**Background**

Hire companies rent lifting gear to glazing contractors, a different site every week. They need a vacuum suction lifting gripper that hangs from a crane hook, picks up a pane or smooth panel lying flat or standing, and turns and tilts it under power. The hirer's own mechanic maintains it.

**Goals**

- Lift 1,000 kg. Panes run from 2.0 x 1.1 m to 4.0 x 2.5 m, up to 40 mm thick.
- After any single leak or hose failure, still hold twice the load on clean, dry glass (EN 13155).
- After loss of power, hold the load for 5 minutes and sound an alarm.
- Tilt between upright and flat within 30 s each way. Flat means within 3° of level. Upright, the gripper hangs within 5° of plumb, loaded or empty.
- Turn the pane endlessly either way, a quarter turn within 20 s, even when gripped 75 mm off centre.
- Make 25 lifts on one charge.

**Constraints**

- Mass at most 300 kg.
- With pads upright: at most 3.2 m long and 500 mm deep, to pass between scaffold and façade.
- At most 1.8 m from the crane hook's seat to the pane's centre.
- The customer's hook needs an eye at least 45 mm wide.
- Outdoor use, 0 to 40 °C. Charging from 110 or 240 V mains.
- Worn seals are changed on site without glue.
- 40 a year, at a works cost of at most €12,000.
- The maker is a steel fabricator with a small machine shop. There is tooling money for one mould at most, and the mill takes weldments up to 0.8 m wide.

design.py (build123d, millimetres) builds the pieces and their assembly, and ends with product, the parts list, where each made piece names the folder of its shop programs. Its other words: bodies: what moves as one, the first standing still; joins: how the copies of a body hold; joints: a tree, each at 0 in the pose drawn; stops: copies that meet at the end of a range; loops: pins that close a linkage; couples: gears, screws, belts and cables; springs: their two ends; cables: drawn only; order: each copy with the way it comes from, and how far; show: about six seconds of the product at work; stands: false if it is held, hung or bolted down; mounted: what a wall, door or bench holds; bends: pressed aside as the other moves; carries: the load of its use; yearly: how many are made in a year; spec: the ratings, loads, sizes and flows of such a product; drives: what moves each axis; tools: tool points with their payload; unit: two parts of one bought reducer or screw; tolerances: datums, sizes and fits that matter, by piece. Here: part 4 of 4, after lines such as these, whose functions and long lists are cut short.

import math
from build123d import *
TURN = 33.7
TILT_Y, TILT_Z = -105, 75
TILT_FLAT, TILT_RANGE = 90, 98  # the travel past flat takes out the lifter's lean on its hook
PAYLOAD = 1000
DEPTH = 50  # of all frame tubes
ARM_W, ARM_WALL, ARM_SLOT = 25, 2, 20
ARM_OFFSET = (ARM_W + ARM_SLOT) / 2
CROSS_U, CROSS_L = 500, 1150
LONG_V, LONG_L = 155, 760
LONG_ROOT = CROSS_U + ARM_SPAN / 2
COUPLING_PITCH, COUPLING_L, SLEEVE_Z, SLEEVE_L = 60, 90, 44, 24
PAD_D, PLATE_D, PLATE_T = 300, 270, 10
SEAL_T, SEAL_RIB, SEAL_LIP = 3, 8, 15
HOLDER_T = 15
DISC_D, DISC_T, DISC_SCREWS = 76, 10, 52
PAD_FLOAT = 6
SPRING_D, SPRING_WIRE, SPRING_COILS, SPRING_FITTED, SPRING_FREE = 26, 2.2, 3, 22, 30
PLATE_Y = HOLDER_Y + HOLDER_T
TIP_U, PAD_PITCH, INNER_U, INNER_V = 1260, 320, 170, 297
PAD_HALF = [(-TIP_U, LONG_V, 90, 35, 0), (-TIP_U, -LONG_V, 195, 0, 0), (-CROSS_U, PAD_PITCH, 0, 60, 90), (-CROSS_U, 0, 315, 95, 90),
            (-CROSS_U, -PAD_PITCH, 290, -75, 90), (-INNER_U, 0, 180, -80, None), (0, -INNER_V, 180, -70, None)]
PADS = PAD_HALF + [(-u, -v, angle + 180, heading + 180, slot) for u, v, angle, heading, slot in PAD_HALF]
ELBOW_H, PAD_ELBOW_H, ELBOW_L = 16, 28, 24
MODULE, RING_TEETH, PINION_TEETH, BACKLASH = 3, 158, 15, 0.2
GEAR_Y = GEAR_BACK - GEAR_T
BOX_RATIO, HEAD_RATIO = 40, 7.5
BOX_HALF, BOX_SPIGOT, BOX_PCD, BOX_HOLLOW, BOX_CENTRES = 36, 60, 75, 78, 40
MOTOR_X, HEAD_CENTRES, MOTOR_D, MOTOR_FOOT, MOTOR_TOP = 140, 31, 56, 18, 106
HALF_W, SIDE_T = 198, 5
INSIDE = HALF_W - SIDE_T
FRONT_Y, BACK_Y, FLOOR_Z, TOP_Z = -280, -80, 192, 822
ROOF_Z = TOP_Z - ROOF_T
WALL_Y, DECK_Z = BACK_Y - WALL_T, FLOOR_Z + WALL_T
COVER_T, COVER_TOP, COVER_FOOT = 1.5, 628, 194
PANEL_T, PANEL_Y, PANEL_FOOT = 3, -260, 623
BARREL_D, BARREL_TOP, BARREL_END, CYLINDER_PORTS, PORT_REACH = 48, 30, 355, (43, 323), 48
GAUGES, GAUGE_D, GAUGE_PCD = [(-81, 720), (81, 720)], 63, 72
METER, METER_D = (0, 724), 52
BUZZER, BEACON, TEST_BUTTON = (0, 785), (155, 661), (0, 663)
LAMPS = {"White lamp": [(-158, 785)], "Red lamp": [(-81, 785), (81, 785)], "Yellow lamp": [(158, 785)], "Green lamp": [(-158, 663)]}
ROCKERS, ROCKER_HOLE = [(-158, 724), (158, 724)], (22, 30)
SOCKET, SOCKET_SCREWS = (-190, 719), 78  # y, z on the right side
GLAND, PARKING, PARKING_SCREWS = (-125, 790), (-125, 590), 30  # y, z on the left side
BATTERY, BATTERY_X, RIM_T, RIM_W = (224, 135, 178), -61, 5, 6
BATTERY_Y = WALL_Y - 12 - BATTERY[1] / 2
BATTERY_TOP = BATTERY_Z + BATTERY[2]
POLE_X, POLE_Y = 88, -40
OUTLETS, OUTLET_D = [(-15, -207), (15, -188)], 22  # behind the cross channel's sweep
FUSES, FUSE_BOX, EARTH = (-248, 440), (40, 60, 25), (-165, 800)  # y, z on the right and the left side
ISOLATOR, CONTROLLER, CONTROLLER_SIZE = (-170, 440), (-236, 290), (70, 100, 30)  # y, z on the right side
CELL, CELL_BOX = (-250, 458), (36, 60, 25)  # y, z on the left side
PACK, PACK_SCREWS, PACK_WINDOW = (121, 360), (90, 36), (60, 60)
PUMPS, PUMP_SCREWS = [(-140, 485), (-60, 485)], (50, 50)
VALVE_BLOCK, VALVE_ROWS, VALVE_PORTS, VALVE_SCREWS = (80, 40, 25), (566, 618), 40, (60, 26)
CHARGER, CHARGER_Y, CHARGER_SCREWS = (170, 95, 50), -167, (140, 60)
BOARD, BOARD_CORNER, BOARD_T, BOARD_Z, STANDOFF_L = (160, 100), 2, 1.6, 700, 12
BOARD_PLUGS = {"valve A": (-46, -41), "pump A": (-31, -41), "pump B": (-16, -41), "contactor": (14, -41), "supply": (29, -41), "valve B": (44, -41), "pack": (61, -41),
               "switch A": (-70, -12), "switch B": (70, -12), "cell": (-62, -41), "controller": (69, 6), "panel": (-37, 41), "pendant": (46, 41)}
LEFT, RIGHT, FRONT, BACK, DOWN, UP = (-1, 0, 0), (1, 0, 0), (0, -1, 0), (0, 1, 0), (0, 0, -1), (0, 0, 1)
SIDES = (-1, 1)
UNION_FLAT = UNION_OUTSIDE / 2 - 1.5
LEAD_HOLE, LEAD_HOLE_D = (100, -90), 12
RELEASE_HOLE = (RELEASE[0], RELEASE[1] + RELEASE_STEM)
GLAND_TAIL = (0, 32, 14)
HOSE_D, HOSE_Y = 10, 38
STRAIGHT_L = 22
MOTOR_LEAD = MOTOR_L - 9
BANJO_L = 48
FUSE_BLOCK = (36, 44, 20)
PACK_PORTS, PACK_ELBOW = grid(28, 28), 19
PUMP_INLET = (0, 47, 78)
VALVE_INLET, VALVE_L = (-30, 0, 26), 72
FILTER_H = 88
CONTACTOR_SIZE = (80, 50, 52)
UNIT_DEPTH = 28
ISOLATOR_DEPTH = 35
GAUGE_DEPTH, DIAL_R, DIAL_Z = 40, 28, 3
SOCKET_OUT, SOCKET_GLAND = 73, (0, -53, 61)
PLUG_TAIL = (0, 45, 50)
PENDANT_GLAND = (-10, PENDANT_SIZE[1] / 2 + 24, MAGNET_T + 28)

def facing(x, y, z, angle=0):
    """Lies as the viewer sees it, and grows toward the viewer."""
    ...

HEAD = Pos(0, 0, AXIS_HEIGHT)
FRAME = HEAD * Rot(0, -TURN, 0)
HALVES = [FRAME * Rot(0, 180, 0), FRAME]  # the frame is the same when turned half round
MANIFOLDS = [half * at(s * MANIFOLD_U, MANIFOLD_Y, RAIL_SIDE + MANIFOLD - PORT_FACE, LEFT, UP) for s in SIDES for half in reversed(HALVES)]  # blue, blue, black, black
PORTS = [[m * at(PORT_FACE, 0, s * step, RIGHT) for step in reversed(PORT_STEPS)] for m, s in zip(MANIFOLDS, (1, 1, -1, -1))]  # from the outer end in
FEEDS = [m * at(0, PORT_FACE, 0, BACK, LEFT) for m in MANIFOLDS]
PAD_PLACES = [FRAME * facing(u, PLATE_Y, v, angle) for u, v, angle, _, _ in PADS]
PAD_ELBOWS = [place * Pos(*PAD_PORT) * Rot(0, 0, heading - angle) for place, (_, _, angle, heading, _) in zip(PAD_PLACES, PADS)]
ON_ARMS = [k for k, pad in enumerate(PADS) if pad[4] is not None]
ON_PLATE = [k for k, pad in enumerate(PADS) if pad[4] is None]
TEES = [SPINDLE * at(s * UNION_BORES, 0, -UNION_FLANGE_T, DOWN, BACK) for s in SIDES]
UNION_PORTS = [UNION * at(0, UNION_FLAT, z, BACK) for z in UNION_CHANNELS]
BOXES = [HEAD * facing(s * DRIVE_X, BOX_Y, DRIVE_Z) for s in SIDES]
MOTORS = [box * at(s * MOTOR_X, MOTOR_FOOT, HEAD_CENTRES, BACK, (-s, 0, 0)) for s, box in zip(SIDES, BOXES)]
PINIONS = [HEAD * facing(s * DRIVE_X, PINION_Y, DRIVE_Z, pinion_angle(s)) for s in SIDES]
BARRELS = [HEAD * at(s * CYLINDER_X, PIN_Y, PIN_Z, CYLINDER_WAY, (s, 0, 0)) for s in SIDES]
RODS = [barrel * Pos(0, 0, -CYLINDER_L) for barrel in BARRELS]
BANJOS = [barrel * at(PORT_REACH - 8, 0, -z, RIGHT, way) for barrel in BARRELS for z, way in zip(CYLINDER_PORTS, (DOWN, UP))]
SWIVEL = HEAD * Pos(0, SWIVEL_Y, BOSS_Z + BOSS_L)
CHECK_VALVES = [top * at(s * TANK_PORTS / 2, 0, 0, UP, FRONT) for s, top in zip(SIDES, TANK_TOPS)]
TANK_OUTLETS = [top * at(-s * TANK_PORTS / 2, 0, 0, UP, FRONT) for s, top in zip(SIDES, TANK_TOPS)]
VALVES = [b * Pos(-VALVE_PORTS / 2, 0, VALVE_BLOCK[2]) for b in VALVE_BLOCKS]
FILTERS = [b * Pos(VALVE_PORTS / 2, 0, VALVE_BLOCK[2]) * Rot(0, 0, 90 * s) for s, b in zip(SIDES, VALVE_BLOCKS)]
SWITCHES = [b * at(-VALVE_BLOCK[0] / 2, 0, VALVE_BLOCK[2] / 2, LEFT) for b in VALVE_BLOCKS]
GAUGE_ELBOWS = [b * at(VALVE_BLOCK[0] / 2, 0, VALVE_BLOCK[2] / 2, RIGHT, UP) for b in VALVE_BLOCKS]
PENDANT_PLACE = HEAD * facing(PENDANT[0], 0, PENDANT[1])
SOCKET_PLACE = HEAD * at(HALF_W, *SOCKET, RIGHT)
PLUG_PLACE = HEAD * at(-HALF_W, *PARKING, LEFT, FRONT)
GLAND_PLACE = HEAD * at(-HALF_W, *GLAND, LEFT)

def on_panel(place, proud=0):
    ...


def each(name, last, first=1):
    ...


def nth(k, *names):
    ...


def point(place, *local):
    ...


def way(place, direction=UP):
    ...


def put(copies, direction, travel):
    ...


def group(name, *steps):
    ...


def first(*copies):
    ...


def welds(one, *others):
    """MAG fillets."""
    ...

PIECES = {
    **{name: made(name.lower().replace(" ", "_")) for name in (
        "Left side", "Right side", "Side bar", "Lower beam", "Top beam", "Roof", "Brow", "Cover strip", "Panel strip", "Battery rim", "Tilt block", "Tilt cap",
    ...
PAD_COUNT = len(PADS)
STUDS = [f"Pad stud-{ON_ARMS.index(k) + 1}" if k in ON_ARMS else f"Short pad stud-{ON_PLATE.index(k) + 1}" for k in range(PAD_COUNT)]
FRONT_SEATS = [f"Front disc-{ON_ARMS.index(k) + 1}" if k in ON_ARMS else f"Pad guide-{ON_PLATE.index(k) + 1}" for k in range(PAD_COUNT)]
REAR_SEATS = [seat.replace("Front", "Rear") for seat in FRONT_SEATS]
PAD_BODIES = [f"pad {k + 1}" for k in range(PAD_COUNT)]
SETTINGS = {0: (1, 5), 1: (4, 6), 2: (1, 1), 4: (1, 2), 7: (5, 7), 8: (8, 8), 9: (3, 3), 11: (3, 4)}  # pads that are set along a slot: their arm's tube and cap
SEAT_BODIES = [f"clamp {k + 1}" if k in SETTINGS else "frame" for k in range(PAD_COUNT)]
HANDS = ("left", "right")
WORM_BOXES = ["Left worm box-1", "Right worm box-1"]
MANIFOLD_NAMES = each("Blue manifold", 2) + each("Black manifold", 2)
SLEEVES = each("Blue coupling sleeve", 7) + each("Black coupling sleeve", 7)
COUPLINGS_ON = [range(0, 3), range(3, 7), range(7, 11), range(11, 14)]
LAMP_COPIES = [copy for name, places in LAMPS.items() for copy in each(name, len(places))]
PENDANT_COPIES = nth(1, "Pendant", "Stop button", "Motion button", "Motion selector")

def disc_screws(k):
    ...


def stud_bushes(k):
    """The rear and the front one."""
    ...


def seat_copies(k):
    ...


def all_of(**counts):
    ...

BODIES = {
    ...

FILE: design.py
    "frame": all_of(Centre_plate=1, Slewing_outer_ring=1, Ring_gear=1, Gear_screw=8, Outer_ring_screw=16, Gear_dowel=2, Union_spindle=1, Spindle_screw=2, Union_O_ring=4, Union_washer=1, Union_bolt=1, Union_tee=2,
                    Inner_rail=2, Outer_rail=2, Rail_nut=8, Cross_tube=4, Slot_spacer=4, Arm_cap=8, Pad_guide=4, Arm_tube=8, Fork_plate=8, Fork_bolt=8, Fork_washer=8, Fork_nut=8, Cable_tie=8, Manifold_screw=8, Feed_elbow=4,
                    Coupling=14, Blanking_plug=10) + MANIFOLD_NAMES + SLEEVES + [copy for k in range(PAD_COUNT) if k not in SETTINGS for copy in seat_copies(k)],
    **{SEAT_BODIES[k]: seat_copies(k) for k in SETTINGS},
    **{f"{hand} barrel": [f"Cylinder barrel-{k}", *each("Oil elbow", 2 * k, 2 * k - 1)] for k, hand in enumerate(HANDS, 1)},
    **{f"{hand} rod": nth(k, "Piston rod", "Rod eye") for k, hand in enumerate(HANDS, 1)},
    **{f"{hand} pinion": nth(k, "Pinion", "Pinion bearing inner", "Worm wheel", "Pinion key", "Pinion washer", "Pinion screw, thread lock") for k, hand in enumerate(HANDS, 1)},
    **{f"{hand} worm": nth(k, "Worm shaft") for k, hand in enumerate(HANDS, 1)},
    **{f"{hand} rotor": nth(k, "Motor rotor") for k, hand in enumerate(HANDS, 1)},
    **{body: [*nth(k, "Suction cup", "Pad plate", "Pad holder", "Stud washer", "Stud bolt", "Pad elbow"), STUDS[k - 1], *each("Pad bolt", 4 * k, 4 * k - 3)] for k, body in enumerate(PAD_BODIES, 1)},
    "pendant": PENDANT_COPIES,
}

JOINS = [
    *[w for k, side in enumerate(("Left side-1", "Right side-1"), 1) for w in welds(side, "Lower beam-1", "Back wall-1", "Roof-1", *nth(k, "Top beam", "Side bar", "Cover strip", "Panel strip"))],
    *welds("Lifting bail-1", *each("Top beam", 2), "Ring boss-1", "Roof-1", "Back wall-1"), *[w for beam in each("Top beam", 2) for w in welds(beam, "Roof-1", "Back wall-1")],
    *welds("Lower beam-1", *each("Tilt block", 2)), *welds("Roof-1", "Brow-1"), *welds("Battery shelf-1", "Back wall-1", "Battery rim-1"),
    *[w for k in (1, 2) for w in welds(f"Tank shell-{k}", *nth(k, "Tank head", "Tank bottom"))],
    *[[clinched, "Back wall-1", "press"] for clinched in [*each("Standoff", 6), "Strap nut-1"]], ["Strap nut-2", "Battery shelf-1", "press"],
    ["Cover seal-1", "Panel-1", "glue"], ["Warning plate-1", "Cover-1", "glue"], ["Pull strap-1", "Battery-1", "tie"],
    *[[grommet_copy, "Back wall-1", "snap"] for grommet_copy in each("Grommet", 2)], *[[grommet_copy, "Web-1", "snap"] for grommet_copy in each("Lead grommet", 2)],
    ["Power switch-1", "Panel-1", "snap"], ["Suction switch-1", "Panel-1", "snap"],
    *[[f"Gauge {part}-{k}", f"Gauge case-{k}", "press"] for k in (1, 2) for part in ("dial", "glass")],
    # Buttons and selector move in their switches, and the gauges' needles on their dials
    ["Release button-1", "Release switch-1", "press"], *[[button, "Pendant-1", "press"] for button in PENDANT_COPIES[1:]], *[[f"Gauge needle-{k}", f"Gauge dial-{k}", "press"] for k in (1, 2)],
    *welds("Carrier plate-1", "Carrier ring-1", *each("Cheek", 2), *each("Tilt lug", 2), "Web-1", "Shelf-1"), *welds("Cross channel-1", *each("Cheek", 2), "Web-1", *each("Rib", 2)), *welds("Shelf-1", *each("Rib", 2)),
    *welds("Guard ring-1", "Guard rim-1", "Short guard rim-1", *each("Guard post", 4)),
    *[[f"Tilt bush-{k}", f"Tilt lug-{k}", "press"] for k in (1, 2)],
    *[[f"Carrier dowel-{k}", "Carrier plate-1", "press"] for k in (1, 2)], *[[f"Gear dowel-{k}", "Ring gear-1", "press"] for k in (1, 2)],
    *[[f"Cap dowel-{k}", f"Tilt cap-{k}", "press"] for k in (1, 2)], *[[f"Bracket dowel-{k}", f"Drive top-{(k + 1) // 2}", "press"] for k in range(1, 5)],
    *[w for k in (1, 2) for w in welds(f"Drive top-{k}", f"Drive face-{k}", *each("Drive gusset", 2 * k, 2 * k - 1))],
    *[[f"Drive gusset-{k}", f"Drive face-{(k + 1) // 2}", "weld"] for k in range(1, 5)], *[[f"Pinion bearing inner-{k}", f"Pinion-{k}", "press"] for k in (1, 2)],
    *welds("Centre plate-1", *each("Inner rail", 2), *each("Outer rail", 2), *each("Pad guide", 4)),
    *[w for inner in ("Cross tube-1", "Cross tube-3") for w in welds(inner, *each("Inner rail", 2), *each("Outer rail", 2))],
    *[w for k in range(1, 5) for last in [2 * ((k + 1) // 2)] for w in welds(f"Cross tube-{k}", *each("Slot spacer", last, last - 1), *each("Arm cap", last, last - 1))],
    *[w for k in range(1, 9) for arm in [(k + 1) // 2] for w in welds(f"Arm tube-{k}", f"Arm cap-{arm + 4}", *each("Fork plate", 2 * arm, 2 * arm - 1))],
    *[w for k in (1, 2) for w in welds(f"Outer rail-{k}", *each("Rail nut", 4 * k, 4 * k - 3))],
    *[[f"Cable tie-{k}", f"Arm tube-{(1, 4, 5, 8)[(k - 1) // 2]}", "tie"] for k in range(1, 9)],
    *[j for k in range(1, PAD_COUNT + 1) for j in ([f"Suction cup-{k}", f"Pad plate-{k}", "snap"], [STUDS[k - 1], f"Pad holder-{k}", "press"])],
    *[[bush, seat, "press"] for k in range(PAD_COUNT) for bush, seat in zip(stud_bushes(k), (REAR_SEATS[k], FRONT_SEATS[k]))],
]


def hinge(name, on, moves, place, axis=UP, **more):
    return {"name": name, "type": "hinge", "on": on, "moves": moves, "at": point(place), "axis": way(place, axis), **more}


def setting(k):
    """A pad's slide along its slot, from the cross arm's middle pad out to the arm's cap; the disc screws, at 12 N m, hold it with 6 kN."""
    (u, v, _, _, slot), (tube, cap), name = PADS[k], SETTINGS[k], f"pad {k + 1} setting"
    screw, s = DISC_SCREWS / 2 + 4, 1 if (v if slot else u) > 0 else -1
    middle = 1 + [pad[:2] for pad in PADS].index((math.copysign(CROSS_U, u), 0))
    inner, outer, now = (PAD_D, CROSS_L / 2, PAD_PITCH) if slot else (CROSS_U + math.sqrt(PAD_D ** 2 - LONG_V ** 2), LONG_ROOT + LONG_L, TIP_U)
    ends = [round(inner - now, 2), outer - screw - now]
    joint = {"name": name, "type": "slide", "on": "frame", "moves": SEAT_BODIES[k], "at": point(FRAME, u, DEPTH / 2, v), "axis": way(FRAME, (0, 0, s) if slot else (s, 0, 0)),
             "range": ends, "holds_by": [FRONT_SEATS[k], f"{'Cross' if slot else 'Arm'} tube-{tube}"]}
    return joint, [{"joint": name, "at": ends[0], "between": [f"Suction cup-{k + 1}", f"Suction cup-{middle}"]},
                   {"joint": name, "at": ends[1], "between": [disc_screws(k)[s > 0], f"Arm cap-{cap}"]}]


JOINTS = [
    hinge("swivel", "ring", "hanger", SWIVEL * Pos(0, 0, 26), holds_by="hand"),
    hinge("tilt", "hanger", "carrier", HEAD * Pos(0, TILT_Y, TILT_Z), LEFT, range=[0, TILT_RANGE]),
    hinge("rotation", "carrier", "frame", HEAD * Pos(0, GEAR_Y - 17, 0), FRONT),
    *[joint for k, hand in enumerate(HANDS) for joint in (
        hinge(f"{hand} cylinder swing", "hanger", f"{hand} barrel", Pos(BARRELS[k].position), RIGHT),
        {"name": f"{hand} cylinder stroke", "type": "slide", "on": f"{hand} barrel", "moves": f"{hand} rod", "at": point(BARRELS[k], 0, 0, -BARREL_END), "axis": way(BARRELS[k])},
        hinge(f"{hand} pinion", "carrier", f"{hand} pinion", BOXES[k]),
        hinge(f"{hand} worm", "carrier", f"{hand} worm", BOXES[k] * Pos(0, -BOX_CENTRES, 0), RIGHT),
        hinge(f"{hand} rotor", "carrier", f"{hand} rotor", MOTORS[k]))],
    *[setting(k)[0] for k in SETTINGS],
    # A pad can also turn on its stud as far as its hose lets it
    *[{"name": f"{body} float", "type": "slide", "on": seat, "moves": body, "at": point(place, 0, 0, PLATE_Y - DEPTH), "axis": way(place), "range": [0, PAD_FLOAT]}
      for body, seat, place in zip(PAD_BODIES, SEAT_BODIES, PAD_PLACES)],
    # The pendant is parked on the cross arm by its magnet and is then carried by hand; it stands on the hanger, where its cord ends
    {"name": "take pendant", "type": "slide", "on": "hanger", "moves": "pendant", "at": point(PENDANT_PLACE), "axis": [0, -0.6, 0.8], "range": [0, 520], "loose": True},
]

ALONG, ACROSS = Vector(way(FRAME, RIGHT)), Vector(way(FRAME, UP))  # u and v of the pad frame
OUTWARD = [-ALONG, ALONG]


COVERING = [k for k, pad in enumerate(PADS, 1) if abs(pad[0]) == INNER_U]  # these two cover the ring's screws, and get their plates last


def disc_steps(disc, bush, travel):
    return [group(disc.lower(), first(disc), put(bush, FRONT, 15)), put(f"@{disc.lower()}", FRONT, travel)]


def pad_steps(k):
    plate = [] if k in COVERING else plate_steps(k)
    disc = disc_steps(REAR_SEATS[k - 1], stud_bushes(k - 1)[0], 100) if k - 1 in ON_ARMS else []
    return [group(f"pad {k}", first(f"Pad holder-{k}"), put(STUDS[k - 1], BACK, 130), *plate, put(f"Pad spring-{k}", FRONT, 120), *disc), put(f"@pad {k}", BACK, 110)]


def plate_steps(k):
    bolts, s = each("Pad bolt", 4 * k, 4 * k - 3), math.copysign(1, PADS[k - 1][0])
    between_pads = {"put": bolts, "path": [list(move) for move in (Vector(FRONT) * 26, ACROSS * -190 * s, ALONG * 100 * s, Vector(BACK) * 100)]}
    return [group(f"plate {k}", first(f"Pad plate-{k}"), put(f"Suction cup-{k}", BACK, 30), put(f"Pad elbow-{k}", FRONT, 20)), put(f"@plate {k}", BACK, 40),
            between_pads if k in COVERING else put(bolts, FRONT, 30)]


def long_arm_steps(k):
    """Each fork is tacked up on the cross arm that it belongs to, so that it fits."""
    out = OUTWARD[(k - 1) // 2]
    return [group(f"long arm {k}", first(f"Fork plate-{2 * k}"), put(each("Arm tube", 2 * k, 2 * k - 1), FRONT, 60), put(f"Fork plate-{2 * k - 1}", FRONT, 20), put(f"Arm cap-{k + 4}", out, 20)),
            put(f"@long arm {k}", out, 80)]


def manifold_steps(k):
    out, along = way(MANIFOLDS[k], RIGHT), Vector(way(MANIFOLDS[k]))
    plugs = [put(f"Blanking plug-{9 + k // 3}", out, 20)] if k in (0, 3) else []
    return [group(f"manifold {k + 1}", first(MANIFOLD_NAMES[k]), put(f"Blanking plug-{2 * k + 1}", -along, 20), put(f"Blanking plug-{2 * k + 2}", along, 20), put(f"Feed elbow-{k + 1}", BACK, 20),
                  *[put([f"Coupling-{n + 1}", SLEEVES[n]], out, 20) for n in COUPLINGS_ON[k]], *plugs), put(f"@manifold {k + 1}", BACK, 60)]


def drive_steps(k):
    return [group(f"drive {k}", first(f"Drive face-{k}"), put(f"Drive top-{k}", FRONT, 20), put(each("Drive gusset", 2 * k, 2 * k - 1), DOWN, 70),
                  put(each("Bracket dowel", 2 * k, 2 * k - 1), UP, 20), put(f"Pinion housing-{k}", BACK, 20),
                  put([WORM_BOXES[k - 1], *nth(k, "Worm box seal", "Worm wheel", "Worm shaft", "Motor stator", "Motor rotor")], FRONT, 100), put(each("Worm box screw", 4 * k, 4 * k - 3), BACK, 60),
                  group(f"pinion {k}", first(f"Pinion-{k}"), put(nth(k, "Pinion bearing inner", "Pinion bearing outer"), FRONT, 120), put(f"Pinion key-{k}", way(PINIONS[k - 1], RIGHT), 10)),
                  put(f"@pinion {k}", BACK, 140),
                  put(f"Pinion washer-{k}", FRONT, 10), put(f"Pinion screw, thread lock-{k}", FRONT, 25), put(f"Drive shim-{k}", UP, 15)), put(f"@drive {k}", DOWN, 60)]


def tank_steps(k):
    return [group(f"tank {k}", first(f"Tank shell-{k}"), put(f"Tank head-{k}", UP, 40), put(f"Tank bottom-{k}", DOWN, 40), put(nth(k, "Check valve", "Tank elbow"), UP, 20)),
            {"put": [f"@tank {k}"], "path": [[0, -20, 0], [-25 * SIDES[k - 1], 0, 0], [0, -200, 0]]}]


def valve_steps(k):
    return [group(f"valves {k}", first(f"Valve block-{k}"), put(nth(k, "Vacuum valve", "Vacuum filter"), FRONT, 20), put(f"Vacuum switch-{k}", way(SWITCHES[k - 1]), 20),
                  put(f"Gauge elbow-{k}", way(GAUGE_ELBOWS[k - 1]), 20)), put(f"@valves {k}", FRONT, 220)]


def cap_steps(k):
    return [group(f"cap {k}", first(f"Tilt cap-{k}"), put(f"Cap dowel-{k}", BACK, 25)), {"put": [f"@cap {k}"], "path": [[0, 16, 0], [0, 0, -60], [0, 80, 0]]}]


def stop_steps(k):
    return [group(f"stop {k}", first(f"Stop bolt-{k}"), put(f"Stop nut-{k}", BACK, 100)), put(f"@stop {k}", FRONT, 100)]


def cylinder_steps(k):
    out = (SIDES[k - 1], 0, 0)
    return [put(f"Eye spacer-{k}", out, 40), put(nth(k, "Cylinder barrel", "Piston rod", "Rod eye"), out, 40), put(each("Oil elbow", 2 * k, 2 * k - 1), out, 15),
            put([f"Eye washer-{k}", f"Eye washer-{k + 2}"], out, 10), put([f"Eye bolt-{k}", f"Eye bolt-{k + 2}"], out, 25)]


CARRIER_STEPS = [
    first("Carrier plate-1"), put("Carrier ring-1", FRONT, 20), put(each("Tilt lug", 2), FRONT, 20), put("Web-1", FRONT, 60), put("Cross channel-1", FRONT, 20), put("Cheek-1", LEFT, 20), put("Cheek-2", RIGHT, 20),
    put(each("Rib", 2), DOWN, 120), put("Shelf-1", DOWN, 20), put(each("Lead grommet", 2), UP, 15), put(each("Carrier bolt", 2), FRONT, 20),
    put("Tilt bush-1", RIGHT, 35), put("Tilt bush-2", LEFT, 35), put("Tilt shaft-1", RIGHT, 300), put("Grease nipple-1", LEFT, 10), put("Grease nipple-2", RIGHT, 10), put("Eye shaft-2", RIGHT, 500),
    put(each("Carrier dowel", 2), BACK, 30), put(["Slewing inner ring-1", "Slewing outer ring-1"], BACK, 40), put(each("Inner ring screw", 12), BACK, 40),
    *drive_steps(1), *drive_steps(2), put(each("Bracket washer", 4), UP, 10), put(each("Bracket bolt", 4), UP, 30),
    group("guard", first("Guard ring-1"), put("Guard rim-1", BACK, 20), put("Short guard rim-1", BACK, 20), put(each("Guard post", 4), FRONT, 20)),
    put("@guard", BACK, 60), put(each("Guard screw", 4), FRONT, 45),
    group("gear", first("Ring gear-1"), put(each("Gear dowel", 2), BACK, 30)), put("@gear", BACK, 40), put(each("Gear screw", 8), BACK, 40)]

FRAME_STEPS = [
    first("Centre plate-1"), put(each("Pad guide", 4), BACK, 30), put(each("Inner rail", 2), BACK, 60), put(each("Outer rail", 2), BACK, 60),
    put(each("Rail nut", 4), -ACROSS, 15), put(each("Rail nut", 8, 5), ACROSS, 15),
    *[step for k, out in enumerate(OUTWARD) for step in (
        group(f"cross arm {k + 1}", first(f"Cross tube-{2 * k + 1}"), put(each("Slot spacer", 2 * k + 2, 2 * k + 1), out, 30), put(f"Cross tube-{2 * k + 2}", out, 30),
              put(f"Arm cap-{2 * k + 1}", ACROSS * -SIDES[k], 20), put(f"Arm cap-{2 * k + 2}", ACROSS * SIDES[k], 20)), put(f"@cross arm {k + 1}", out, 30))],
    put([stud_bushes(k)[0] for k in ON_PLATE], BACK, 15), put([stud_bushes(k)[1] for k in ON_PLATE], FRONT, 30),
    group("spindle", first("Union spindle-1"), put(each("Union O-ring", 4), FRONT, 90)), put("@spindle", BACK, 100), put(each("Spindle screw", 2), BACK, 30), put(each("Union tee", 2), BACK, 20),
    group("union", first("Union housing-1"), put(each("Union fitting", 2), UP, 20), put("Torque arm-1", FRONT, 10), put(each("Torque screw", 2), FRONT, 20)),
    put("@union", FRONT, 90), put("Union washer-1", FRONT, 10), put("Union bolt-1", FRONT, 25),
    *[step for k in range(1, 5) for step in long_arm_steps(k)], put(each("Fork bolt", 8), FRONT, 100), put(each("Fork washer", 8), BACK, 30), put(each("Fork nut", 8), BACK, 30),
    *[step for k in range(4) for step in manifold_steps(k)], put(each("Manifold screw", 4), -ACROSS, 35), put(each("Manifold screw", 8, 5), ACROSS, 35),
    *[step for k in range(1, PAD_COUNT + 1) for step in pad_steps(k)],
    *[step for k in ON_ARMS for step in disc_steps(FRONT_SEATS[k], stud_bushes(k)[1], 40)], put(each("Disc screw", 20), FRONT, 80),  # the stud lines both discs up before they are clamped
    put(each("Stud washer", PAD_COUNT), FRONT, 60), put(each("Stud bolt", PAD_COUNT), FRONT, 60)]

HANGER_STEPS = [
    first("Left side-1"), put("Lower beam-1", RIGHT, 20),
    group("bail", first("Lifting bail-1"), put("Ring boss-1", BACK, 20), put("Top beam-1", LEFT, 20), put("Top beam-2", RIGHT, 20)), put("@bail", RIGHT, 20), put("Right side-1", RIGHT, 20),
    put(each("Tilt block", 2), DOWN, 20),
    group("back wall", first("Battery shelf-1"), put("Strap nut-2", BACK, 10), put("Battery rim-1", UP, 20), put("Back wall-1", BACK, 220)), put("@back wall", FRONT, 220),
    put("Side bar-1", LEFT, 20), put("Side bar-2", RIGHT, 20),
    put(each("Panel strip", 2), FRONT, 40), put(each("Cover strip", 2), FRONT, 20), group("roof", first("Roof-1"), put("Brow-1", DOWN, 20)), put("@roof", FRONT, 220),
    put([*each("Standoff", 6), "Strap nut-1"], BACK, 20), put(each("Grommet", 2), DOWN, 15), put(each("Stop washer", 2), FRONT, 10), *stop_steps(1), *stop_steps(2),
    put("Mains gland-1", LEFT, 20), put("Mains plug-1", LEFT, 20), {"put": each("Parking screw", 2), "path": [[40, 0, 0], [0, -220, 0]]}, put("Pendant socket-1", RIGHT, 20), put(each("Socket screw", 2), RIGHT, 15),
    *[{"put": [copy], "path": [[30, 0, 0], [0, -180, 0]]} for copy in nth(1, "Earth lug", "Earth screw")],
    *tank_steps(1), *tank_steps(2), put(each("Wall screw, thread lock", 16, 9), BACK, 15),
    put("Fuse box-1", LEFT, 30), {"put": each("Fuse box screw", 2), "path": [[-40, 0, 0], [0, -80, 0]]},
    put("Isolator-1", RIGHT, 60), put("Isolator nut-1", LEFT, 50), {"put": ["Power pack-1"], "path": [[0, -30, 0], [-12, 0, 0], [0, -200, 0]]}, put(each("Pack screw, thread lock", 4), BACK, 25),
    {"put": ["Motor controller-1"], "path": [[-18, 0, 0], [0, -90, 0]]}, {"put": each("Controller screw", 2), "path": [[-40, 0, 0], [0, -80, 0]]},
    put("Contactor-1", FRONT, 220), put(each("Contactor screw", 2), BACK, 15), put(each("Vacuum pump", 2), FRONT, 220), put(each("Wall screw, thread lock", 8), BACK, 15),
    put("Alarm reserve-1", RIGHT, 30), {"put": each("Reserve screw", 2), "path": [[40, 0, 0], [0, -80, 0]]},
    *valve_steps(1), *valve_steps(2), put(each("Wall screw, thread lock", 20, 17), BACK, 15),
    put("Relay board-1", FRONT, 200), put(each("Board screw", 6), FRONT, 12), {"put": ["Charger-1"], "path": [[0, 0, -15], [0, -180, 0]]}, put(each("Charger washer", 4), UP, 10), put(each("Charger screw", 4), UP, 15),
    group("battery", first("Battery-1"), put("Main fuse-1", UP, 15), {"put": ["Pull strap-1"], "in_place": "tied"}), put("@battery", FRONT, 220),
    {"put": ["Battery strap-1"], "path": [[0, 0, 2], [0, -220, 0]]}, put(each("Strap screw, thread lock", 2), FRONT, 15), put("Eye shaft-1", RIGHT, 500)]

PANEL_STEPS = [
    first("Panel-1"), *[put(nth(k, "Gauge case", "Gauge dial", "Gauge needle", "Gauge glass"), FRONT, 50) for k in (1, 2)], put(each("Gauge screw", 6), FRONT, 15),
    put([*nth(1, "Battery meter", "Buzzer", "Beacon", "Test button", "Power switch", "Suction switch"), *LAMP_COPIES], FRONT, 40),
    put(["Meter nut-1", *each("Large panel nut", 2), *each("Small panel nut", 6)], BACK, 35), put("Cover seal-1", FRONT, 10)]

ORDER = [
    *HANGER_STEPS,
    group("carrier", *CARRIER_STEPS), put("@carrier", BACK, 200), *cap_steps(1), *cap_steps(2),
    put(each("Tilt washer", 4), FRONT, 10), put(each("Tilt bolt", 4), FRONT, 75), *cylinder_steps(1), *cylinder_steps(2),
    group("frame", *FRAME_STEPS), put("@frame", BACK, 90), put(each("Outer ring screw", 16), BACK, 130), *[step for k in COVERING for step in plate_steps(k)],
    {"put": each("Cable tie", 8), "in_place": "tied"},
    group("panel", *PANEL_STEPS), put("@panel", FRONT, 80), put(each("Panel screw", 6), FRONT, 15),
    group("cover", first("Cover-1"), put(["Release switch-1", "Release button-1"], FRONT, 25), put("Release nut-1", BACK, 20), put("Warning plate-1", FRONT, 10)), put("@cover", FRONT, 40), put(each("Cover screw", 8), FRONT, 15),
    put(["Swivel base-1", "Lifting ring-1"], UP, 50), put(PENDANT_COPIES, FRONT, 30)]


# ================================================================ hoses and cables
BLUE_HOSE, BLACK_HOSE, CLEAR_HOSE, RED_WIRE, BLACK_WIRE, GREY_WIRE, EARTH_WIRE = "#2a6cc4 plastic", "black plastic", "white plastic", "red rubber", "black rubber", "#9a9c9e plastic", "#7fb030 plastic"
LANE_Y, HOSE_LANE, PLUG_H = -211, 78, 12  # leads run down in front of the valves, hoses right of the battery; height of the board's plugs
HOSE_LANE_YS, SLACK_Z = (-243, -262), 75  # the hoses pass in front of the power pack; foot of the loops that the tilt takes up


def corners(body, place, *points):
    return [(body, (place * Pos(*p)).position) for p in points]


def cabinet(*points):
    return corners("hanger", HEAD, *points)


def station(body, position, direction):
    return [body, [round(v, 2) for v in position], [round(v, 4) for v in direction]]


def cable(d, finish, course, sweep=None):
    """Runs straight from corner to corner, and rounds each one over the given length of its legs."""
    bodies, points = zip(*course)
    legs = [b - a for a, b in zip(points, points[1:])]
    ways = [leg.normalized() for leg in legs]
    needs = [0, *[max(math.tan(math.radians(a.get_angle(b)) / 2), 0.1) for a, b in zip(ways, ways[1:])], 0]  # sharper corners take more of a leg
    radii = [leg.length / (needs[k] + needs[k + 1] or 1) for k, leg in enumerate(legs)]
    stations = [(bodies[0], points[0], ways[0])]
    for k in range(1, len(legs)):
        cut = min(sweep or 5 * d, needs[k] * radii[k - 1], needs[k] * radii[k])
        stations += [(bodies[k], points[k] - ways[k - 1] * cut, ways[k - 1]), (bodies[k], points[k] + ways[k] * cut, ways[k])]
    stations.append((bodies[-1], points[-1], ways[-1]))
    kept = [s for k, s in enumerate(stations) if k in (0, len(stations) - 1) or min((s[1] - stations[k - 1][1]).length, (s[1] - points[-1]).length) > 2]
    return {"d": d, "finish": finish, "through": [station(*s) for s in kept]}


TIE_V = LONG_V + ARM_OFFSET + (ARM_W + HOSE_D) / 2 + 0.5
HOSE_PLANE = PLATE_Y - PAD_ELBOW_H
# For each pad of one half: how far its hose rises from the coupling, its corners in u, y, v, and how far it runs straight into the elbow.
HOSE_COURSES = [
    (145, [(-400, 50, 592), (-525, HOSE_PLANE, 550), (-570, HOSE_PLANE, 330), (-650, HOSE_Y, TIE_V), (-910, HOSE_Y, TIE_V), (-1150, HOSE_Y, TIE_V)], 85),
    (155, [(-420, 55, -592), (-560, HOSE_PLANE, -535), (-615, 62, -370), (-650, HOSE_Y, -TIE_V), (-910, HOSE_Y, -TIE_V), (-1135, HOSE_Y, -TIE_V)], 60),
    (115, [(-270, 58, 530)], 125), (135, [(-365, HOSE_PLANE, 490), (-422, HOSE_PLANE, 350)], 130), (90, [(-320, 62, -500)], 115),
    (80, [(-120, 55, -475), (-65, HOSE_PLANE, -425), (-110, HOSE_PLANE, -320)], 130), (30, [(170, 60, -455), (95, 62, -500)], 115)]
LAST_COURSE = (135, [(-70, 40, -555)], 150)  # the last pad is on the other circuit than its twin
PAD_PORTS = [(0, 0), (3, 0), (0, 2), (0, 1), (3, 1), (3, 2), (1, 3), (1, 0), (2, 0), (1, 2), (1, 1), (2, 1), (2, 2), (2, 3)]  # manifold and coupling of each pad


def pad_hose(k):
    (manifold, port), (rise, course, straight) = PAD_PORTS[k], (HOSE_COURSES * 2)[k] if k < PAD_COUNT - 1 else LAST_COURSE
    return cable(HOSE_D, BLUE_HOSE if manifold < 2 else BLACK_HOSE,
                 corners("frame", PORTS[manifold][port], (0, 0, COUPLING_L), (0, 0, COUPLING_L + rise)) + corners("frame", HALVES[k < len(PAD_HALF)], *course)
                 + corners(PAD_BODIES[k], PAD_ELBOWS[k], (ELBOW_L + straight, 0, PAD_ELBOW_H), (ELBOW_L, 0, PAD_ELBOW_H)), 75)


def feed_hose(k):
    """From a tee on the union to a manifold; the two on the lower side cross."""
    s, straight, course = ((1, 60, [(-140, 30, 95)]), (-1, 20, [(-12, 58, -120)]), (1, 60, [(140, 30, 95)]), (-1, 85, [(-130, 30, -105)]))[k]
    return cable(HOSE_D, BLUE_HOSE if k < 2 else BLACK_HOSE, corners("frame", TEES[k // 2], (s * ELBOW_L, 0, ELBOW_H), (s * (ELBOW_L + straight), 0, ELBOW_H))
                 + corners("frame", FRAME, *course) + corners("frame", FEEDS[k], (ELBOW_L + 130, 0, ELBOW_H), (ELBOW_L, 0, ELBOW_H)))


def main_hose(k):
    """From a filter down beside the battery, under its shelf and through the floor, in a slack loop and over the tilt shaft, to the union."""
    x, y, z, lane, top = OUTLETS[1 - k][0], OUTLETS[1 - k][1] + 4, DECK_Z + 33, HOSE_LANE_YS[k], TILT_Z + 25 + 11 * k
    return cable(HOSE_D, (BLACK_HOSE, BLUE_HOSE)[k], corners("hanger", FILTERS[k], (ELBOW_L, 0, FILTER_H), (ELBOW_L + 42 + 57 * k, 0, FILTER_H))
                 + cabinet((HOSE_LANE, lane, 480 - 8 * k), (HOSE_LANE, lane, 325), (HOSE_LANE, y, z), (x, y, z), (x, y, z - 36), (x, y, SLACK_Z), (x, y + 43, SLACK_Z))
                 + corners("carrier", HEAD, (0.6 * x, y + 43 + top - SLACK_Z, top)) + corners("carrier", UNION_PORTS[1 - k], (0, 0, top - UNION_FLAT), (0, 0, STRAIGHT_L)), 33)


def motor_lead(k):
    s, x, y, z, start = SIDES[k], OUTLETS[k][0], OUTLETS[k][1] - 5.5, DECK_Z + 24, OUTLETS[k][1] - 22
    return cable(7, BLACK_WIRE, cabinet((INSIDE - CONTROLLER_SIZE[2], start, z + 28), (145, start, z + 28), (95, y, z), (x, y, z), (x, y, z - 26), (x, y, 160), (s * 26, y, SLACK_Z), (s * 26, y + 43, SLACK_Z), (s * 28, -122, 105))
                 + corners("carrier", HEAD, (s * 30, -66, 105), (s * 48, -78, 5), (s * LEAD_HOLE[0], LEAD_HOLE[1], -45), (s * LEAD_HOLE[0], LEAD_HOLE[1], -135))
                 + corners("carrier", MOTORS[k], (MOTOR_D / 2 + 50, 0, MOTOR_LEAD), (MOTOR_D / 2 + 9, 0, MOTOR_LEAD)))


def oil_hose(k):
    s, lower = SIDES[k // 2], k % 2
    y, z = WALL_Y + PACK_ELBOW, PACK[1] + PACK_PORTS[1 - lower][1]
    return cable(10, BLACK_WIRE, cabinet((PACK[0] + s * (PACK_PORTS[-1][0] + 12), y, z), (s * 190, y, z), (s * 275, y + 14, z))
                 + corners(f"{HANDS[k // 2]} barrel", BANJOS[k], (BANJO_L + 55 + 15 * lower, 0, 8), (BANJO_L, 0, 8)))


def tank_hoses(k):
    """Pump to check valve, tank to valve, and valve block to gauge."""
    s, pump, gauge = SIDES[k], HEAD * facing(PUMPS[k][0], WALL_Y, PUMPS[k][1]), on_panel(GAUGES[1 - k])
    across = cabinet((s * 163, -205 - 17 * k, 600 - 45 * k))
    return [cable(8, CLEAR_HOSE, corners("hanger", pump, PUMP_INLET, Vector(PUMP_INLET) + (0, 0, 44 + 19 * k)) + across + corners("hanger", CHECK_VALVES[k], (ELBOW_L + 43, 0, ELBOW_H), (ELBOW_L, 0, ELBOW_H))),
            cable(8, CLEAR_HOSE, corners("hanger", TANK_OUTLETS[k], (ELBOW_L, 0, ELBOW_H), (ELBOW_L + 38, 0, ELBOW_H)) + cabinet((s * 127, -200, 690), (s * 88, -200, VALVE_ROWS[k]))
                  + corners("hanger", VALVES[k], Vector(VALVE_INLET) - (38, 0, 0), VALVE_INLET)),
            cable(6, CLEAR_HOSE, corners("hanger", GAUGE_ELBOWS[k], (ELBOW_L, 0, ELBOW_H), (ELBOW_L + 50, 0, ELBOW_H)) + corners("hanger", gauge, (0, 0, -GAUGE_DEPTH - 50), (0, 0, -GAUGE_DEPTH)))]


SUPPLY_PITCH = 5  # XT30 plug, minus on the left


def board_lead(plug, d, y, *course, aside=0, finish=BLACK_WIRE):
    x, z = BOARD_PLUGS[plug][0] + aside, BOARD_Z + BOARD_PLUGS[plug][1]
    return cable(d, finish, cabinet((x, BACK_Y - STANDOFF_L - BOARD_T - PLUG_H, z), (x, y, z), *course))


UNIT_BACK = PANEL_Y + UNIT_DEPTH
RED_LAMPS = LAMPS["Red lamp"]
PANEL_CHAINS = [[METER, BUZZER, RED_LAMPS[0], *LAMPS["White lamp"], ROCKERS[0], *LAMPS["Green lamp"]], [BUZZER, RED_LAMPS[1], *LAMPS["Yellow lamp"], ROCKERS[1], BEACON], [METER, TEST_BUTTON]]


def panel_link(a, b):
    step = (Vector(b) - Vector(a)).normalized() * 4
    (x0, z0, _), (x1, z1, _) = Vector(a) + step, Vector(b) - step
    return cable(3, BLACK_WIRE, cabinet((x0, UNIT_BACK, z0), (x0, UNIT_BACK + 13, z0), (x1, UNIT_BACK + 13, z1), (x1, UNIT_BACK, z1)))


COIL_R, COIL_PITCH, CORD_D = 10, 15, 6
COIL_COURSE = [(328, -190, 178), (352, -180, 21), (378, -165, -139), (434, -140, -303), (544, -120, -377), (655, -100, -310), (695, -92, -192), (692, -84, -60)]


def pendant_cord():
    """Straight from the connector, then coiled in a hanging loop, and straight again into the pendant."""
    core = Spline(*[(HEAD * Pos(*p)).position for p in COIL_COURSE])
    steps = 4 * round(core.length / COIL_PITCH)
    coil = []
    for k in range(steps + 1):
        ahead = core % (k / steps)
        side = ahead.cross(Vector(BACK)).normalized()
        out = side.rotate(Axis((0, 0, 0), ahead), 90 * k)
        coil.append(("pendant", core @ (k / steps) + out * COIL_R, (ahead.cross(out) * 2 * math.pi * COIL_R + ahead * COIL_PITCH).normalized()))
    start, end = (SOCKET_PLACE * Pos(*SOCKET_GLAND)).position, (PENDANT_PLACE * Pos(*PENDANT_GLAND)).position
    lead_in = [("hanger", start, DOWN), ("pendant", (HEAD * Pos(316, -190, 215)).position, DOWN)]
    lead_out = [("pendant", end + (18, -22, 28), Vector(-1, 1, 0).normalized()), ("pendant", end, DOWN)]
    return {"d": CORD_D, "finish": GREY_WIRE, "through": [station(*s) for s in lead_in + coil + lead_out]}


POLE_TOP, LUG_Y = BATTERY_TOP + 5, BATTERY_Y + POLE_Y
PLUS_X, MINUS_X, FUSE_TOP = BATTERY_X + POLE_X, BATTERY_X - POLE_X, POLE_TOP + FUSE_BLOCK[2]
ISOLATOR_X, SOLENOID_Y = HALF_W - ISOLATOR_DEPTH + 6, WALL_Y - 110
FUSE_X, CONTACTOR_Y, CONTROLLER_TOP = INSIDE - FUSE_BOX[2], WALL_Y - CONTACTOR_SIZE[2], CONTROLLER[1] + CONTROLLER_SIZE[1] / 2

CABLES = [
    *[pad_hose(k) for k in range(PAD_COUNT)], *[feed_hose(k) for k in range(4)], *[oil_hose(k) for k in range(4)],
    *[line for k in (0, 1) for line in (main_hose(k), motor_lead(k), *tank_hoses(k))], pendant_cord(),
    cable(8, RED_WIRE, cabinet((PLUS_X + FUSE_BLOCK[0] / 2, LUG_Y, POLE_TOP + 10), (68, LUG_Y, POLE_TOP + 10), (105, -192, 398), (ISOLATOR_X, ISOLATOR[0], 398), (ISOLATOR_X, ISOLATOR[0], ISOLATOR[1] - 16))),
    cable(8, RED_WIRE, cabinet((ISOLATOR_X, ISOLATOR[0], ISOLATOR[1] + 16), (ISOLATOR_X, ISOLATOR[0], 510), (PACK[0], -186, 510), (52, -186, 510), (52, CONTACTOR_Y, 510))),
    cable(8, RED_WIRE, cabinet((52, CONTACTOR_Y, 483), (52, SOLENOID_Y, 483), (PACK[0] - 21, SOLENOID_Y, 483))),
    cable(8, BLACK_WIRE, cabinet((MINUS_X + 9, LUG_Y, POLE_TOP + 3), (-60, LUG_Y, POLE_TOP + 6), (-10, -150, POLE_TOP + 6), (PACK[0] - 37, -150, POLE_TOP + 6))),
    *[cable(8, wire, cabinet((PACK[0], SOLENOID_Y - 21, z), (PACK[0], FUSES[0], z), (FUSE_X, FUSES[0], z))) for wire, z in ((RED_WIRE, 460), (BLACK_WIRE, 448))],
    cable(11, BLACK_WIRE, cabinet((178, FUSES[0], FUSES[1] - FUSE_BOX[1] / 2), (178, FUSES[0], CONTROLLER_TOP))),
    board_lead("supply", 4, -178, (48, -178, 630), (48, -178, 550), (PLUS_X, LUG_Y + 16, 470), (PLUS_X, LUG_Y + 16, FUSE_TOP), aside=SUPPLY_PITCH / 2, finish=RED_WIRE),
    board_lead("supply", 4, -172, (43, -172, 630), (43, -172, 530), (30, -168, 440), (-20, -175, 440), (-80, -216, 438), (-110, -216, 438), (MINUS_X, LUG_Y - 9, POLE_TOP), aside=-SUPPLY_PITCH / 2),
    board_lead("contactor", 4, -150, (0, -160, 640), (0, -160, 505), (0, CONTACTOR_Y, 505)),
    board_lead("controller", 4, -190, (110, -230, 600), (140, -232, 545), (132, -228, 490), (150, -232, 420), (158, -234, 395), (168, -234, 365), (168, -234, CONTROLLER_TOP)),
    board_lead("cell", 3, -200, (-110, -222, 620), (-178, -228, 560), (-178, -220, CELL[1] + 20), (-178, CELL[0] + CELL_BOX[0] / 2, CELL[1] + 20)),
    board_lead("pack", 5, -209, (150, -209, 545), (150, -207, PACK[1] + 17)),
    board_lead("pump A", 5, LANE_Y, (-105, LANE_Y, 533), (PUMPS[0][0] + 18, LANE_Y, PUMPS[0][1] + 19)),
    board_lead("pump B", 5, LANE_Y - 7, (-44, LANE_Y, 580), (-42, -198, 545), (PUMPS[1][0] + 18, -198, PUMPS[1][1] + 19)),
    board_lead("valve A", 4, -150, (-45, -165, 600), (-29, -165, VALVE_ROWS[0] + 12)),
    board_lead("valve B", 4, -160, (29, -165, VALVE_ROWS[1] + 12)),
    *[board_lead(plug, 4, -130, (s * 90, -125, 665), (s * 102, -95.5, z + 36), (s * 102, -95.5, z), (s * 82, -95.5, z)) for plug, s, z in zip(("switch A", "switch B"), SIDES, VALVE_ROWS)],
    board_lead("panel", 7, -150, (METER[0] - 14, -195, METER[1]), (METER[0] - 14, UNIT_BACK, METER[1])),
    board_lead("pendant", 6, SOCKET[0], (105, SOCKET[0], 712), (HALF_W, *SOCKET)),
    *[panel_link(a, b) for chain in PANEL_CHAINS for a, b in zip(chain, chain[1:])],
    cable(3, BLACK_WIRE, cabinet((ROCKERS[1][0] + 7, UNIT_BACK, ROCKERS[1][1]), (ROCKERS[1][0] + 7, -219, ROCKERS[1][1]), (184, -219, 690), (184, -225, RELEASE_HOLE[1]),
                                 (RELEASE_HOLE[0], -225, RELEASE_HOLE[1]), (RELEASE_HOLE[0], FRONT_Y - COVER_T + 14, RELEASE_HOLE[1]))),
    cable(7, BLACK_WIRE, corners("hanger", PLUG_PLACE, PLUG_TAIL) + cabinet((-HALF_W - PLUG_TAIL[2], GLAND[0], 655), (-HALF_W - GLAND_TAIL[2], GLAND[0], 680)) + corners("hanger", GLAND_PLACE, GLAND_TAIL)),
    cable(7, BLACK_WIRE, cabinet((8 - HALF_W, *GLAND), (-CHARGER[0] / 2, *GLAND))),
    cable(3, EARTH_WIRE, cabinet((-CHARGER[0] / 2, EARTH[0], EARTH[1] - 6.3), (1 - INSIDE, EARTH[0], EARTH[1] - 6.3))),
    cable(4, RED_WIRE, cabinet((0, -140, ROOF_Z - CHARGER[2]), (0, -140, 545), (PLUS_X - 12, LUG_Y + 16, 470), (PLUS_X - 12, LUG_Y + 16, FUSE_TOP))),
    cable(4, BLACK_WIRE, cabinet((-CHARGER[0] / 2, -190, 795), (-184, -195, 795), (-184, LUG_Y, POLE_TOP), (MINUS_X - 9, LUG_Y, POLE_TOP)))]

product = {
    "name": "Vacuum glass lifter with fourteen suction cups, electric rotation and hydraulic tilt",
    "yearly": 40,
    "pieces": PIECES,
    "bodies": BODIES,
    "joins": JOINS,
    "joints": JOINTS,
    # The stop bolts are set to touch as the pistons bottom, which take the oil's force; the other end of the stroke ends the flat position.
    "stops": [{"joint": "tilt", "at": 0, "between": ["Carrier plate-1", "Stop bolt-1"]}, *[stop for k in SETTINGS for stop in setting(k)[1]],
              *[stop for k, body in enumerate(PAD_BODIES) for stop in ({"joint": f"{body} float", "at": 0, "between": [f"Stud washer-{k + 1}", FRONT_SEATS[k]]},
                                                                       {"joint": f"{body} float", "at": PAD_FLOAT, "between": [STUDS[k], REAR_SEATS[k]]})]],
    # A tip pad that is slid inward pushes its hose's ties along the tube
    "bends": [[f"Cable tie-{2 * arm + n}", seats[k]] for arm, k in enumerate(k for k in SETTINGS if PADS[k][4] == 0) for n in (1, 2) for seats in (FRONT_SEATS, REAR_SEATS)],
    "loops": [{"between": [f"{hand} rod", "carrier"], "at": point(place), "axis": list(RIGHT)} for hand, place in zip(HANDS, RODS)],
    "couples": [couple for k, hand in enumerate(HANDS, 1) for couple in (
        {"follows": f"{hand} pinion", "drive": "rotation", "ratio": -RING_TEETH / PINION_TEETH, "between": [f"Pinion-{k}", "Ring gear-1"]},
        {"follows": f"{hand} worm", "drive": f"{hand} pinion", "ratio": BOX_RATIO, "between": nth(k, "Worm shaft", "Worm wheel"), "unit": True},
        {"follows": f"{hand} rotor", "drive": f"{hand} worm", "ratio": HEAD_RATIO, "between": nth(k, "Motor rotor", "Worm shaft"), "unit": True})],
    "springs": [{"copy": f"Pad spring-{k}", "from": [SEAT_BODIES[k - 1], point(place, 0, 0, HOLDER_T + SPRING_FITTED)], "to": [body, point(place, 0, 0, HOLDER_T)]}
                for k, (body, place) in enumerate(zip(PAD_BODIES, PAD_PLACES), 1)],
    # Tilt: two pistons of 40 mm at 140 bar (160 at the relief) on their shortest lever of 82 mm; the load-holding valves are the brake.
    # Rotation: two motors of 0.36 N m through 3160:1 at 40 % in all, and up to the controller's current limit at the peak: 44 and 64 N m a worm box.
    # The controller shares the torque and ramps both motors up and down in 1.5 s, for which a pane of 1900 kg m2 takes 160 N m; at rest the worms lock themselves.
    # Each drive is a pair that works side by side: the left one is named, the ratings are those of both
    "drives": [{"joint": "tilt", "by": ["Cylinder barrel-1", "Piston rod-1"], "rated": 2880, "peak": 3290, "speed": 4, "brake": True},
               {"joint": "rotation", "by": ["Motor stator-1", "Motor rotor-1"], "rated": 900, "peak": 1300, "speed": 7.2, "brake": True}],
    # The rating is for clean, dry glass (friction 0.65): at the alarm point of -0.65 bar the seven pads of one circuit hold twice the load in shear.
    "tools": [{"on": f"Suction cup-{k}", "at": point(place, 0, 0, -PLATE_T - SEAL_RIB), "payload_kg": round(PAYLOAD / PAD_COUNT, 1)} for k, place in enumerate(PAD_PLACES, 1)],
    "carries": [{"on": each("Pad plate", PAD_COUNT), "newtons": round(9.81 * PAYLOAD)}],
    # Supply rails
    #   mains, 110/240 V 1 A: plug, lead and gland to the charger, and the earth core on to its own screw in the left side;
    #     14 V 7 A (2.5 mm2) to the 10 A fuse on the battery's plus terminal, and to its minus
    #   drives, 12 V 100 A (16 mm2): 100 A terminal fuse, isolator and main contactor to the power pack's start solenoid; from its studs both poles go on to the fuse box
    #   rotation, 12 V 32 A, 46 A at the peak (6 mm2): 40 A fuse to the motor controller
    #   board, 12 V 13 A (2.5 mm2): 20 A terminal fuse to plug "supply", and back to the battery's minus, so that neither the isolator nor a drive's fault stops the pumps;
    #     on the board 7.5 A for each vacuum circuit, 3 A for the controls behind the power switch, and 5 A for the drives' coils
    #   alarm, 0.3 A: through diodes from both circuits' fuses, and from the 9 V reserve at plug "cell" when these fail
    # Drives, sensors and controls
    #   rotation motors and their Hall sensors, 2 x 16 A, limited to 23 A: motor controller, one lead each through floor and web; its commands from plug "controller"
    #   power pack, 70 A: its start solenoid by relay K8, its valve coils by the selector, both from plug "pack"
    #   vacuum valves, 2 x 0.4 A: plugs "valve A" and "valve B"; they and the latching relays K3 and K4 are set by the suction switch,
    #     and reset only by that switch and the release button together; until then pumps and alarm stay on, whatever is switched
    #   vacuum pumps, 2 x 3.5 A: relays K1 and K2, plugs "pump A" and "pump B"
    #   vacuum switches: plugs "switch A" and "switch B"; one contact runs the pump from -0.68 to -0.72 bar, the other is closed only beyond -0.65 bar and holds K5 or K6 in;
    #     the green lamp needs both relays in, and a relay that drops, for any reason, gives its red lamp, buzzer and beacon
    #   stop button: coiled cord, connector and plug "pendant"; it drops the main contactor (plug "contactor") and K7, which cut the drives' power and their commands,
    #     and leaves vacuum and alarm alive
    #   meter, lamps and switches: plug "panel" and the links behind the panel; the test button sounds the buzzer from the reserve
    "cables": CABLES,
    "order": ORDER,
    "tolerances": {"together": [["Fork plate", "Slot spacer"]]},
    "show": [{"move": {"take pendant": 520}, "seconds": 0.5}, {"move": {"rotation": -2 * TURN}, "seconds": 1.2}, {"move": {"rotation": -TURN}, "seconds": 0.6},
             {"move": {"tilt": TILT_FLAT}, "seconds": 1.3}, {"move": {"rotation": 180 - TURN, "swivel": 30}, "seconds": 1.4}, {"move": {"tilt": 0, "swivel": 0}, "seconds": 1.3}],
    "stands": False,
    "mounted": ["Lifting ring-1"],
    "spec": {"grams": 245000, "volts": 12, "watts": 900, "use": "outdoor", "celsius": [0, 40],
             "flows": [*[{"of": "air", "bar": -0.7, "in": point(tee, ELBOW_L - 14, 0, ELBOW_H), "out": point(port, 0, 0, 6), "bore": 5} for tee, port in zip(TEES, UNION_PORTS)],
                       *[{"of": "air", "bar": -0.7, "in": point(ports[0], 0, 0, 40), "out": point(feed, ELBOW_L - 14, 0, ELBOW_H), "bore": 5} for ports, feed in zip(PORTS, FEEDS)]]},
}
